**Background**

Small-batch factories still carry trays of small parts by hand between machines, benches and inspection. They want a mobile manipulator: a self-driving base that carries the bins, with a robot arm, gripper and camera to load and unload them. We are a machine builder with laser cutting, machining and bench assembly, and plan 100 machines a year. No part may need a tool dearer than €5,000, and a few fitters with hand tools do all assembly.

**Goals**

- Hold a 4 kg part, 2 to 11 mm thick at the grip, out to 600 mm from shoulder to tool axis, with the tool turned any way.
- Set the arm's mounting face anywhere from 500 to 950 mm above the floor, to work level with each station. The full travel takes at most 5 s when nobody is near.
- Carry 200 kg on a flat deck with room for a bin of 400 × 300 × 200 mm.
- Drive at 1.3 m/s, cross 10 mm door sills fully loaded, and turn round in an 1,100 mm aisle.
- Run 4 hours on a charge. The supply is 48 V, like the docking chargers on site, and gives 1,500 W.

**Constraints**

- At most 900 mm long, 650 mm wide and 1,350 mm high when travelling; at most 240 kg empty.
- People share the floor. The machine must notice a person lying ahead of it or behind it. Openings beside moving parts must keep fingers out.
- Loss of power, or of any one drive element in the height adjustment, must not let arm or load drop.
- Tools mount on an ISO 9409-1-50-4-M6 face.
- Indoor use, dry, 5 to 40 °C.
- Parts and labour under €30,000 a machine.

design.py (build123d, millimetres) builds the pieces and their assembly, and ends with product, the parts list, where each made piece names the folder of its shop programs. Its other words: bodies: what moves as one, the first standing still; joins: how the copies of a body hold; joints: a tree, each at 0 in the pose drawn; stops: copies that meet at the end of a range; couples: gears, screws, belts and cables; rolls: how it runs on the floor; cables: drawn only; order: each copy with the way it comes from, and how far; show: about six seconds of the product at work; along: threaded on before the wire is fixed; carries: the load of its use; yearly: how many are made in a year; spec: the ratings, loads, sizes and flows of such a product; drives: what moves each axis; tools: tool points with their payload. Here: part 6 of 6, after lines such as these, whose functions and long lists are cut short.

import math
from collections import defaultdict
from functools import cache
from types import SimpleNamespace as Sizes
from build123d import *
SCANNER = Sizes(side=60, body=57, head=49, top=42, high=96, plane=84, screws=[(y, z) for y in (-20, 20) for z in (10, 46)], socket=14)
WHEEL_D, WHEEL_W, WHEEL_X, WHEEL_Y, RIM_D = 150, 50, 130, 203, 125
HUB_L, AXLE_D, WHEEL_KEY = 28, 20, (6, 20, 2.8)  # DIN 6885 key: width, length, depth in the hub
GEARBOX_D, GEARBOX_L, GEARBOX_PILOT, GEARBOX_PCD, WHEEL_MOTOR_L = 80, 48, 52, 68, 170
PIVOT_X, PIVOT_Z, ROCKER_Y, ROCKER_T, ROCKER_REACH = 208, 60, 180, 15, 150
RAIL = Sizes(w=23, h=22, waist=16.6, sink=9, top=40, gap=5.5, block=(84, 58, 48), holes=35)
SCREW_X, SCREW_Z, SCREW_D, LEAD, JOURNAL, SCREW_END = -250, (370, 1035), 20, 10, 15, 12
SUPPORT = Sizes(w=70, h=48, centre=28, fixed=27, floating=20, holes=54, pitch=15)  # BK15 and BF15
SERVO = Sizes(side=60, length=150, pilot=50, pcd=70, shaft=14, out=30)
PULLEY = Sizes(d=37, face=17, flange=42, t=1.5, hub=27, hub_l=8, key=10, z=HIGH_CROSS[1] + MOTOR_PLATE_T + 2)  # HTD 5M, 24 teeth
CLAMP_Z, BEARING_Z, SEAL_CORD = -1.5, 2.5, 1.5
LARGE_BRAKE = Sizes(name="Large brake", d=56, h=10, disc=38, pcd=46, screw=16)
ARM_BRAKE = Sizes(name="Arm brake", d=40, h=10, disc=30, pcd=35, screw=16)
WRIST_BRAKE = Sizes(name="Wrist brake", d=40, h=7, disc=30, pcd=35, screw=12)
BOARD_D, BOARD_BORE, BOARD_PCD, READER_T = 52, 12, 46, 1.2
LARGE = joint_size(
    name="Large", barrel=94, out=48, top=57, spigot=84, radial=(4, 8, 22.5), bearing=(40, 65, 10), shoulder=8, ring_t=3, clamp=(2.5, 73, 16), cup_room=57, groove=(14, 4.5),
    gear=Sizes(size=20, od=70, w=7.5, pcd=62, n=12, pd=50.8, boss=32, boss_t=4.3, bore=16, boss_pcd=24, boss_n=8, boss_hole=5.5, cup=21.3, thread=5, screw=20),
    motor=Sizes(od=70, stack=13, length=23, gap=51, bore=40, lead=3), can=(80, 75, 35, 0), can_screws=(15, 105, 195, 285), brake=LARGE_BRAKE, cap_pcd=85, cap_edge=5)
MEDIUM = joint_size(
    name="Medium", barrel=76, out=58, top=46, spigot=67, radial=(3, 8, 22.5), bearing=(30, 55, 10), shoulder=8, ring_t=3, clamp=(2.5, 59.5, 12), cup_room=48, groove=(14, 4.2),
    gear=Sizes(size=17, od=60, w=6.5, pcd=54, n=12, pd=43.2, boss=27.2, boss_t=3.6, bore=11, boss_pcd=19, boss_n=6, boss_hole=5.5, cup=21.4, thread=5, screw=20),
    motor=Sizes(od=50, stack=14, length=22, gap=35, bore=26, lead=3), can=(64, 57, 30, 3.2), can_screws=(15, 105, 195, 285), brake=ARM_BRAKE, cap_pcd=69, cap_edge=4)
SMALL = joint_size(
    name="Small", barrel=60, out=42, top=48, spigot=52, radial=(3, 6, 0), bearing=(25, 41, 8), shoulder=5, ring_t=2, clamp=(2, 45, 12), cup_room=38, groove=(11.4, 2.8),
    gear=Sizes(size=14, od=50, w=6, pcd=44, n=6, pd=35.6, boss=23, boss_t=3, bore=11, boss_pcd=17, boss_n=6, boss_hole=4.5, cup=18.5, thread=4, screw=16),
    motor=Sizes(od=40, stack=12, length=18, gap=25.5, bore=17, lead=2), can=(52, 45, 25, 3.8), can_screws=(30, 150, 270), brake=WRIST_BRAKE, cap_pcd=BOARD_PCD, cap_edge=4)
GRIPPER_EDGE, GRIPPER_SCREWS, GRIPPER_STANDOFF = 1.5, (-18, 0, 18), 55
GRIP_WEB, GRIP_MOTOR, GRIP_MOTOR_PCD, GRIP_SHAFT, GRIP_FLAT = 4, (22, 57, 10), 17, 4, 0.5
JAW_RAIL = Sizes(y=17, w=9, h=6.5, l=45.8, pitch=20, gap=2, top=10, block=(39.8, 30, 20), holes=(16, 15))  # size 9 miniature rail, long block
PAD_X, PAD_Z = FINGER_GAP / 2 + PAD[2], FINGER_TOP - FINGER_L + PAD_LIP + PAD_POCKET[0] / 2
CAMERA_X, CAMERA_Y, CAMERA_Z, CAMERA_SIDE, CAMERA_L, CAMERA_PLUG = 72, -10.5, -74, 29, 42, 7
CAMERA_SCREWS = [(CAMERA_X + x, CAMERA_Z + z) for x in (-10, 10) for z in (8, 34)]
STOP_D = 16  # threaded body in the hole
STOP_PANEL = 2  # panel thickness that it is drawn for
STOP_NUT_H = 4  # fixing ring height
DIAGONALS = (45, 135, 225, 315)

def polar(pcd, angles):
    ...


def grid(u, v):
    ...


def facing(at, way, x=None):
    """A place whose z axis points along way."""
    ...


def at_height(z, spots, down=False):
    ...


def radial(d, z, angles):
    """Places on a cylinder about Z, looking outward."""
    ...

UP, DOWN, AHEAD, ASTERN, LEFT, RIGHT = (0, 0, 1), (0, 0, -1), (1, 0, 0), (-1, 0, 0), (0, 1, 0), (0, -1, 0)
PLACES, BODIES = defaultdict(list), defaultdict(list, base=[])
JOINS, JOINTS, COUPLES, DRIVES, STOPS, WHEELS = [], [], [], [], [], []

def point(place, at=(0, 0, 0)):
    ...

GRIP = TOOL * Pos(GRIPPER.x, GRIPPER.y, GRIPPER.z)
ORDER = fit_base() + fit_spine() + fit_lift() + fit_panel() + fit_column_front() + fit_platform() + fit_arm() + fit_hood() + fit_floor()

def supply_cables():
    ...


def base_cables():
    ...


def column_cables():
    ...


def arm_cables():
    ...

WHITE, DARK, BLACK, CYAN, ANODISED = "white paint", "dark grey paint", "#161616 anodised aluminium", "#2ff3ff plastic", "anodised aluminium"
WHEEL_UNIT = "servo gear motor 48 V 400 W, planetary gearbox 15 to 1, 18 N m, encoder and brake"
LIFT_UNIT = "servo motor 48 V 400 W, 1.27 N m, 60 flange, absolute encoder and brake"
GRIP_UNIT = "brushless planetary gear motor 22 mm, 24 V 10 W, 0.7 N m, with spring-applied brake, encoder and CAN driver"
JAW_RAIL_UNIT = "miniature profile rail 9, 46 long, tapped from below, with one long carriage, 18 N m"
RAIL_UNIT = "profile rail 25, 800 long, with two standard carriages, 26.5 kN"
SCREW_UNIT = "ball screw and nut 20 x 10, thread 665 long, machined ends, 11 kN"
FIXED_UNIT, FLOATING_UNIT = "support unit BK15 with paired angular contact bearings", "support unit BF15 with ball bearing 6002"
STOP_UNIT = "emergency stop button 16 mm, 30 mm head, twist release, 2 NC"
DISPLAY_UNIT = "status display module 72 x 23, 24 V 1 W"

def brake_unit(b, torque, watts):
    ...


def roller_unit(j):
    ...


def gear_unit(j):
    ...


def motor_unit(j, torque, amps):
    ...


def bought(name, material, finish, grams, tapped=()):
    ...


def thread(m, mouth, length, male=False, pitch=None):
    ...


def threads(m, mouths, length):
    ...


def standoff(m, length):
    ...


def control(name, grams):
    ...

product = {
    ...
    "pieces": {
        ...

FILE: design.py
        "Wheel gearmotor": bought(WHEEL_UNIT, "aluminium", "black paint", 3300, threads(6, at_height(0, polar(GEARBOX_PCD, DIAGONALS)), 13)),
        "Wheel gearmotor shaft": bought(WHEEL_UNIT, "alloy steel", "bright steel", 420, [thread(8, Pos(0, 0, WHEEL_Y - ROCKER_Y + HUB_L - 0.5), 19)]),
        "Tyre": bought("polyurethane tyre 150 x 50, bore 125, 92 Shore A, 400 kg", "polyurethane", "black rubber", 520),
        "End washer": bought("shaft end washer 35 x 4 for M8", "steel", "zinc steel", 28),
        "Sunk end washer": bought("countersunk shaft end washer 35 x 4 for M6", "steel", "zinc steel", 28),
        "Lock washer": bought("serrated safety washer for M8, 13 x 1.2", "spring steel", "blackened steel", 0.7),
        "Spacer washer": bought("spacer washer 8.4 x 16 x 3.2", "steel", "zinc steel", 3.6),
        "Battery": bought("LiFePO4 battery pack 48 V 30 Ah, 60 A, with protection board, fuse, thermistor, handle and drawer plug", "steel", "#2b3a55 paint", 15000),
        "Battery socket": bought("blind-mate drawer socket for the pack, with funnel and floating insert, two poles, 80 V 75 A", "pa6", "black plastic", 95),
        "Wheel driver": bought("two-axis servo driver 48 V, 2 x 30 A peak, safe torque off, brake outputs, CAN", "aluminium", "black paint", 750),
        "Navigation computer": bought("fanless navigation computer 24 V 30 W with IMU, CAN, two Ethernet ports and wireless LAN", "aluminium", "aluminium", 800),
        "Converter": bought("DC-DC converter 48 V to 24 V, 240 W, with remote on and off", "aluminium", "aluminium", 420),
        "Safety controller": bought("safety controller 24 V 6 W, twelve two-channel inputs, with delayed outputs", "plastic", "yellow plastic", 400),
        "Minus busbar": bought("covered busbar with four studs, 100 A", "plastic", "black plastic", 85),
        "Contactor": bought("DC contactor 80 V 100 A, coil 24 V 3 W", "plastic", "black plastic", 190),
        "Precharge relay": bought("precharge relay 60 V with 47 ohm resistor, coil 24 V", "plastic", "black plastic", 60),
        "Brake chopper": bought("brake chopper for a 48 V rail, on at 57 V, with 2.2 ohm resistor and thermal contact, 100 W, 2 kJ a stop", "aluminium", "aluminium", 380),
        "Service fuse": bought("fuse terminal with blocking diode, 80 V, 6.3 A", "plastic", "light grey plastic", 30),
        "Main breaker": bought("DC circuit breaker 80 V 50 A", "plastic", "light grey plastic", 130),
        "Control breaker": bought("DC circuit breaker 80 V 10 A", "plastic", "light grey plastic", 120),
        "Arm controller": bought("arm motion controller 24 V 20 W with CAN and Ethernet", "aluminium", "black paint", 1500),
        "Lift driver": bought("servo driver 48 V, 30 A peak, safe torque off and limited speed, brake output 1.5 A, CAN", "aluminium", "black paint", 480),
        "Platform terminal": bought("terminal block with keyed plugs, 16 poles, 60 V 24 A", "plastic", "green plastic", 24),
        "Laser scanner": bought("safety laser scanner 270 degrees, 3 m protective field, 70 ms, two safe outputs and Ethernet, 24 V 4 W", "plastic", "light grey plastic", 280,
                                threads(4, [facing((SCANNER.side / 2, y, z), AHEAD) for y, z in SCANNER.screws], 8)),
        "Stop button body": bought(STOP_UNIT, "pa6", "yellow plastic", 5, [thread(STOP_D, Pos(0, 0, -0.5), 9, True, 1)]),
        "Stop button nut": bought(STOP_UNIT, "pa6", "grey plastic", 1.5, [thread(STOP_D, Pos(0, 0, -STOP_PANEL), STOP_NUT_H, False, 1)]),
        "Stop button head": bought(STOP_UNIT, "pa6", "red plastic", 6),
        "Stop button contacts": bought(STOP_UNIT, "pa6", "grey plastic", 5),
        "Key switch": control("key switch 16 mm, two positions, 1 NO", 22),
        "Reset button": control("lit push button 16 mm, momentary, 1 NO, 24 V", 14),
        "Brake release button": control("push button 16 mm, momentary, 1 NO", 14),
        "Arm release button": control("push button 16 mm, momentary, 2 NO", 14),
        "Service socket": control("keyed panel socket 16 mm, two shrouded poles, 125 V 7 A", 16),
        "Fixing ring": bought("fixing ring M16 x 1", "brass", "nickel", 3, [thread(STOP_D, Pos(0, 0, -STOP_PANEL), STOP_NUT_H, False, 1)]),
        "Bumper": bought("rubber safety edge 18 x 13 with a lip 20 x 3, 800 long, 8.2 kilohm, on a self-adhesive carrier", "rubber EPDM", "black rubber", 245),
        "Door lip": bought("self-adhesive rubber lip 516 x 40 x 3, EPDM, cut to outline", "rubber EPDM", "black rubber", 67),
        "Switch mat": bought("self-adhesive safety switch mat, 8 thick, cut to outline, with active rim, 8.2 kilohm, trips at 30 N", "polyurethane foam", "white rubber", 750),
        "Small grommet": bought("push-in grommet for a 6.5 hole, bore 4", "rubber", "black rubber", 0.3),
        "Motor grommet": bought("push-in grommet for a 20 hole, bore 16", "rubber", "black rubber", 0.8),
        "Large grommet": bought("push-in grommet for a 50 hole, bore 46", "rubber", "black rubber", 5),
        "Hole plug": bought("push-in plug for a 16 hole", "rubber", "white rubber", 1),
        "Clinch nut": {"bought": "CLINCH M4"},
        "Switch nut": {"bought": "ISO4035 M12x1"},
        "Key 4x16": bought("round-ended key 4 x 4, 16 long, to DIN 6885", "steel C45", "bright steel", 1.9),
        "Key 5x16": bought("round-ended key 5 x 5, 16 long, to DIN 6885", "steel C45", "bright steel", 2.9),
        "Camera grommet": bought("push-in grommet for a 10 hole, bore 8", "rubber", "black rubber", 0.3),
        "Lamp LED": bought("flexible LED panel 24 V 2 W, self-adhesive", "polyimide", "white", 8),
        "Side LED bar": bought("LED bar 190 x 8, 24 V 2 W, self-adhesive", "aluminium", "white", 6),
        "Charging block": bought("charging contact block 60 V 30 A, two poles", "pa6", "black plastic", 48),
        "Rail": bought(RAIL_UNIT, "bearing steel", "ground steel", 2570),
        "Rail block": bought(RAIL_UNIT, "bearing steel", "ground steel", 510, threads(6, at_height(RAIL.top, grid(RAIL.holes, RAIL.holes)), 8)),
        "Ball screw": bought(SCREW_UNIT, "bearing steel", "bright steel", 1620, [thread(JOURNAL, Pos(0, 0, PULLEY.z), PULLEY.z - SCREW_Z[1] - SUPPORT.fixed + 2, True, 1)]),
        "Ball nut": bought(SCREW_UNIT, "bearing steel", "grey steel", 340),
        "Fixed support": bought(FIXED_UNIT, "steel", "blackened steel", 520),
        "Fixed support race": bought(FIXED_UNIT, "bearing steel", "bright steel", 40),
        "Floating support": bought(FLOATING_UNIT, "steel", "blackened steel", 380),
        "Floating support race": bought(FLOATING_UNIT, "bearing steel", "bright steel", 20),
        "Lock nut": bought("bearing lock nut M15 x 1", "steel", "blackened steel", 18, [thread(JOURNAL, Pos(0, 0, 8), 8, False, 1)]),
        "Screw pulley": bought("timing pulley HTD 5M, 24 teeth, 15 mm belt, bore 12", "aluminium 6061", "aluminium", 59, threads(4, radial(PULLEY.hub, PULLEY.hub_l / 2, [90]), (PULLEY.hub - SCREW_END) / 2)),
        "Motor pulley": bought("timing pulley HTD 5M, 24 teeth, 15 mm belt, bore 14", "aluminium 6061", "aluminium", 56, threads(4, radial(PULLEY.hub, PULLEY.hub_l / 2, [90]), (PULLEY.hub - SERVO.shaft) / 2)),
        "Lift belt": bought("timing belt HTD 5M, 15 wide, 280 long", "rubber", "black rubber", 16),
        "Lift motor": bought(LIFT_UNIT, "aluminium", "black paint", 1840, threads(5, at_height(0, polar(SERVO.pcd, DIAGONALS)), 10)),
        "Lift motor shaft": bought(LIFT_UNIT, "steel", "bright steel", 60),
        "Proximity switch": bought("factor-1 inductive proximity switch M12 x 80, 24 V, NC, 4 mm on aluminium as on steel", "brass", "nickel", 40, [thread(12, Pos(0, 0, -4), 75, True)]),
        "Brush strip": bought("self-adhesive strip brush 9 x 14, 732 long, nylon bristles", "pa6", "#555555 plastic", 45),
        "Loudspeaker": bought("loudspeaker 73 x 17, 8 ohm, 3 W", "zinc steel", "black", 75),
        "Display": bought(DISPLAY_UNIT, "abs", "#c9c9d2 plastic", 18),
        "Display screen": bought(DISPLAY_UNIT, "glass", "#b3bdf2", 3),
        "Large roller outer ring": bought(roller_unit(LARGE), "bearing steel", "ground steel", 95),
        "Large roller inner ring": bought(roller_unit(LARGE), "bearing steel", "ground steel", 63),
        "Large circular spline": bought(gear_unit(LARGE), "cast iron", "grey steel", 140),
        "Large flexspline": bought(gear_unit(LARGE), "alloy steel", "bright steel", 38),
        "Large wave generator": bought(gear_unit(LARGE), "bearing steel", "bright steel", 84),
        "Large stator": bought(motor_unit(LARGE, 0.95, 7), "laminated silicon steel", "copper", 235),
        "Large rotor": bought(motor_unit(LARGE, 0.95, 7), "steel ring with neodymium magnets", "nickel", 110),
        "Large seal": {"bought": f"ORING {LARGE.neck - 2}x{SEAL_CORD}", "material": "rubber NBR"},
        "Medium roller outer ring": bought(roller_unit(MEDIUM), "bearing steel", "ground steel", 71),
        "Medium roller inner ring": bought(roller_unit(MEDIUM), "bearing steel", "ground steel", 49),
        "Medium circular spline": bought(gear_unit(MEDIUM), "cast iron", "grey steel", 75),
        "Medium flexspline": bought(gear_unit(MEDIUM), "alloy steel", "bright steel", 28),
        "Medium wave generator": bought(gear_unit(MEDIUM), "bearing steel", "bright steel", 45),
        "Medium stator": bought(motor_unit(MEDIUM, 0.54, 5.6), "laminated silicon steel", "copper", 114),
        "Medium rotor": bought(motor_unit(MEDIUM, 0.54, 5.6), "steel ring with neodymium magnets", "nickel", 49),
        "Medium seal": {"bought": f"ORING {MEDIUM.neck - 2}x{SEAL_CORD}", "material": "rubber NBR"},
        "Small roller outer ring": bought(roller_unit(SMALL), "bearing steel", "ground steel", 27),
        "Small roller inner ring": bought(roller_unit(SMALL), "bearing steel", "ground steel", 18),
        "Small circular spline": bought(gear_unit(SMALL), "cast iron", "grey steel", 45),
        "Small flexspline": bought(gear_unit(SMALL), "alloy steel", "bright steel", 15),
        "Small wave generator": bought(gear_unit(SMALL), "bearing steel", "bright steel", 27),
        "Small stator": bought(motor_unit(SMALL, 0.2, 2.2), "laminated silicon steel", "copper", 68),
        "Small rotor": bought(motor_unit(SMALL, 0.2, 2.2), "steel ring with neodymium magnets", "nickel", 25),
        "Small seal": {"bought": f"ORING {SMALL.neck - 2}x{SEAL_CORD}", "material": "rubber NBR"},
        "Grease seal": bought("V-ring seal VA 10", "rubber NBR", "black rubber", 0.4),
        "Shaft bearing inner ring": {"bought": "BEARING 6802"},
        "Shaft bearing outer ring": {"bought": "BEARING 6802"},
        "Large brake": bought(brake_unit(LARGE_BRAKE, 1.3, 6), "steel", "zinc steel", 140, threads(2.5, at_height(LARGE_BRAKE.h, polar(BOARD_PCD, DIAGONALS)), 6)),
        "Large brake disc": bought(brake_unit(LARGE_BRAKE, 1.3, 6), "steel", "dark grey", 14),
        "Arm brake": bought(brake_unit(ARM_BRAKE, 0.8, 4), "steel", "zinc steel", 70),
        "Arm brake disc": bought(brake_unit(ARM_BRAKE, 0.8, 4), "steel", "dark grey", 8),
        "Wrist brake": bought(brake_unit(WRIST_BRAKE, 0.2, 3), "steel", "zinc steel", 45),
        "Wrist brake disc": bought(brake_unit(WRIST_BRAKE, 0.2, 3), "steel", "dark grey", 8),
        "Motor encoder ring": bought("magnetic encoder ring 29, bore 13, 17 bit", "steel", "dark grey", 7),
        "Output encoder ring": bought("magnetic encoder ring 20, bore 9.2, absolute 17 bit", "steel", "dark grey", 2),
        "Encoder reader": bought("two-track magnetic encoder reader module 3.3 V with batteryless turn counter, solder-on", "FR4", "black", 1.5),
        "Free drive button": bought("flush push button 9 mm, 24 V", "aluminium", "light grey", 3),
        "Tool socket": bought("M8 panel socket, 8 pins, keyed", "brass", "nickel", 5),
        "Gripper motor": bought(GRIP_UNIT, "steel", "zinc steel", 120, threads(2.5, at_height(0, polar(GRIP_MOTOR_PCD, (0, 180)), down=True), 6)),
        "Gripper motor shaft": bought(GRIP_UNIT, "steel", "bright steel", 2.3),
        "Jaw rail": bought(JAW_RAIL_UNIT, "stainless steel", "ground steel", 17, threads(4, at_height(0, [(side * JAW_RAIL.pitch / 2, 0) for side in (-1, 1)], down=True), JAW_RAIL.h)),
        "Jaw block": bought(JAW_RAIL_UNIT, "stainless steel", "ground steel", 26, threads(3, at_height(JAW_RAIL.top, grid(*JAW_RAIL.holes)), 4)),
        "Camera": bought("industrial camera 29 x 29 with 12 mm lens and angled Y-plug, 24 V 3 W", "aluminium", "black paint", 150, threads(3, [facing((x - CAMERA_X, CAMERA_SIDE / 2, z - CAMERA_Z), LEFT) for x, z in CAMERA_SCREWS], 5)),
        "Button screw M2.5x5": {"bought": "ISO7380 M2.5x5", "finish": "zinc steel"},
        "Button screw M3x5": {"bought": "ISO7380 M3x5", "finish": "zinc steel"},
        "Button screw M3x10": {"bought": "ISO7380 M3x10", "finish": "zinc steel"},
        "Button screw M4x6": {"bought": "ISO7380 M4x6", "finish": "zinc steel"},
        "Button screw M4x8": {"bought": "ISO7380 M4x8", "finish": "zinc steel"},
        "Button screw M4x16": {"bought": "ISO7380 M4x16", "finish": "zinc steel"},
        "Button screw M6x16": {"bought": "ISO7380 M6x16", "finish": "zinc steel"},
        "Cap screw M2x8": {"bought": "ISO4762 M2x8"},
        "Cap screw M2.5x5": {"bought": "ISO4762 M2.5x5", "finish": "zinc steel"},
        "Cap screw M2.5x8": {"bought": "ISO4762 M2.5x8", "finish": "zinc steel"},
        "Cap screw M2.5x10": {"bought": "ISO4762 M2.5x10", "finish": "zinc steel"},
        "Cap screw M2.5x12": {"bought": "ISO4762 M2.5x12", "finish": "zinc steel"},
        "Cap screw M2.5x16": {"bought": "ISO4762 M2.5x16", "finish": "zinc steel"},
        "Cap screw M2.5x25": {"bought": "ISO4762 M2.5x25", "finish": "zinc steel"},
        "Cap screw M2.5x30": {"bought": "ISO4762 M2.5x30", "finish": "zinc steel"},
        "Cap screw M2.5x35": {"bought": "ISO4762 M2.5x35", "finish": "zinc steel"},
        "Cap screw M3x6": {"bought": "ISO4762 M3x6"},
        "Cap screw M3x16": {"bought": "ISO4762 M3x16"},
        "Cap screw M3x20": {"bought": "ISO4762 M3x20"},
        "Cap screw M4x10": {"bought": "ISO4762 M4x10"},
        "Cap screw M4x12": {"bought": "ISO4762 M4x12"},
        "Cap screw M4x14": {"bought": "ISO4762 M4x14"},
        "Cap screw M4x16": {"bought": "ISO4762 M4x16"},
        "Cap screw M4x20": {"bought": "ISO4762 M4x20"},
        "Cap screw M4x40": {"bought": "ISO4762 M4x40"},
        "Cap screw M5x16": {"bought": "ISO4762 M5x16"},
        "Cap screw M5x20": {"bought": "ISO4762 M5x20"},
        "Cap screw M6x16": {"bought": "ISO4762 M6x16"},
        "Cap screw M6x20": {"bought": "ISO4762 M6x20"},
        "Cap screw M6x22": {"bought": "ISO4762 M6x22"},
        "Cap screw M6x25": {"bought": "ISO4762 M6x25"},
        "Cap screw M6x40": {"bought": "ISO4762 M6x40"},
        "Cap screw M6x45": {"bought": "ISO4762 M6x45"},
        "Cap screw M8x12": {"bought": "ISO4762 M8x12"},
        "Cap screw M8x16": {"bought": "ISO4762 M8x16"},
        "Cap screw M8x20": {"bought": "ISO4762 M8x20"},
        "Cap screw M8x35": {"bought": "ISO4762 M8x35"},
        "Cap screw M10x25": {"bought": "ISO4762 M10x25"},
        "Countersunk screw M3x8": {"bought": "ISO10642 M3x8", "finish": "zinc steel"},
        "Countersunk screw M3x10": {"bought": "ISO10642 M3x10", "finish": "zinc steel"},
        "Countersunk screw M3x12": {"bought": "ISO10642 M3x12", "finish": "zinc steel"},
        "Countersunk screw M4x10": {"bought": "ISO10642 M4x10", "finish": "zinc steel"},
        "Countersunk screw M4x12": {"bought": "ISO10642 M4x12", "finish": "zinc steel"},
        "Countersunk screw M6x16": {"bought": "ISO10642 M6x16", "finish": "zinc steel"},
        "Countersunk screw M8x30": {"bought": "ISO10642 M8x30", "finish": "zinc steel"},
        "Countersunk screw M10x30": {"bought": "ISO10642 M10x30", "finish": WHITE},
        "Set screw M4x6": {"bought": "ISO4026 M4x6"},
        "Set screw M6x10": {"bought": "ISO4026 M6x10"},
        "Standoff M2.5x13": standoff(2.5, 13),
        "Standoff M2.5x16": standoff(2.5, 16),
        "Standoff M2.5x5": standoff(2.5, 5),
        "Standoff M3x10": standoff(3, 10),
        "Standoff M3x55": standoff(3, GRIPPER_STANDOFF),
        "Dowel 6x12": {"bought": "ISO2338 6x12"},
        "Dowel 6x20": {"bought": "ISO2338 6x20"},
    },
    "bodies": dict(BODIES),
    "joins": JOINS,
    "joints": JOINTS,
    "stops": STOPS,
    "couples": COUPLES,
    "drives": DRIVES,
    "rolls": {"along": list(AHEAD), "wheels": WHEELS},
    "tools": [{"on": "Tool flange-1", "at": point(GRIP, (0, 0, PAD_Z)), "payload_kg": 4}],  # between the pads
    "carries": [{"on": ["Deck-1"], "newtons": 2000}],
    # Pack, 48 V 30 Ah, 60 A, with its own fuse, in its socket: plus to the 50 A main breaker behind the hatch, minus to the busbar (6 mm leads, 10 mm2).
    # Charging, 20 A: rear contacts; plus (orange) through a contactor that keeps them dead until the robot has docked, minus to the busbar.
    # A flat pack is charged with 5 A at the service socket, through its own 6.3 A fuse and both breakers; the fuse terminal's diode keeps the socket dead.
    # Drive rail, 48 V 50 A: two contactors in series, then the power board, whose minus comes from the busbar. The precharge relay bridges the second contactor for a second at each start.
    # The board feeds both wheel drivers, the arm and the brake chopper through 20 A fuses, the lift driver through 15 A, each by a red and a black core of 4 mm2.
    # The chopper takes 1.5 kW at 57 V; its thermal contact drops the first contactor.
    # Control rail, 24 V 10 A: 10 A breaker (red) and busbar (black) to the converter, which the key switch turns on; grey cables to safety controller, computer, arm controller, lamps, display and loudspeaker.
    # Stop chain: three stop buttons, two bumpers, the switch mat and four scanners on the safety controller's inputs; the reset button starts again. The column's inputs reach it in the arm controller's grey cable.
    # The low scanners guard 1 m ahead at 1.5 m/s, where a stop takes 0.8 m. The upper ones guard all round, and send their scans to the computer by Ethernet (blue).
    # The navigation computer holds turns to 0.1 m/s at the corners, from which braking takes 2.5 of the bumpers' 13. The wheel drivers cap reversing at 0.5 m/s.
    # A stop first brakes all axes under control (the base at 2 m/s2); after 0.8 s the yellow cables take the torque off the wheel and lift drivers and open the contactors, and the tool's 24 V is cut.
    # The yellow coil cable has a pair for each contactor and for the precharge relay.
    # While the brake release button is held, the wheel drivers lift their brakes from the control rail, and the robot can be pushed.
    # Wheel motors (28 A peak), their encoders and brakes: one orange 10 mm hybrid cable each from the wheel driver of their side.
    # Lift motor (28 A peak), its encoder and brake: a like cable from the lift driver, which also feeds the screw's brake and reads the two proximity switches.
    # Arm, 48 V 17 A: through one energy chain to the platform's terminal, then a red and a black lead from board to board, in keyed 20 A plugs.
    # The other chain brings the signal cable (grey), which goes in at one socket of each board and out at the other: CAN, a 24 V 1 A rescue rail, the tool's 24 V 1 A and the camera's data pair.
    # Each drive board (7 A, 11 A for seconds) feeds its motor (orange, sleeved) and brake (black), and carries the reader of both encoder rings. All brakes fall in without power.
    # No stop cuts the rescue rail, which feeds the boards' logic and brakes but not their bridges. While the arm release button is held, the joint that is being pushed,
    # as its two encoders tell, shorts its motor and lifts its brake, one joint at a time: the arm gives way slowly to a hand, without drive power.
    # The tool socket's pigtail and the free-drive button plug into the last board. The camera's black cable plugs into that socket, and its Y-plug feeds the gripper motor's driver with CAN and 24 V.
    "cables": supply_cables() + base_cables() + column_cables() + arm_cables(),
    "order": ORDER,
    "show": [
        {"move": {"roll": 400, "lift": 200}, "seconds": 1.2},
        {"move": {"J3": 35, "J4": -35}, "seconds": 0.6},
        {"move": {"J1": 180, "J6": 90}, "seconds": 1.3},
        {"move": {"J2": -45, "J3": 35, "J4": 10, "J5": 25, "lift": -150}, "seconds": 1.4},
        {"move": {"grip": 70}, "seconds": 0.4},
        {"move": {"J2": 0, "J4": -35, "J5": 0, "J1": 90, "J6": 0, "lift": 0}, "seconds": 1.3},
        {"move": {"J1": 0, "roll": 0}, "seconds": 1},
        {"move": {"J3": 0, "J4": 0, "grip": 0}, "seconds": 0.6}],
    "spec": {
        "grams": 210000,
        "size": [None, None, 1185],
        "volts": 48, "watts": 1500, "run_hours": 4,
        "mates": [["Tool flange-1", "PCD 50"]],
    },
}
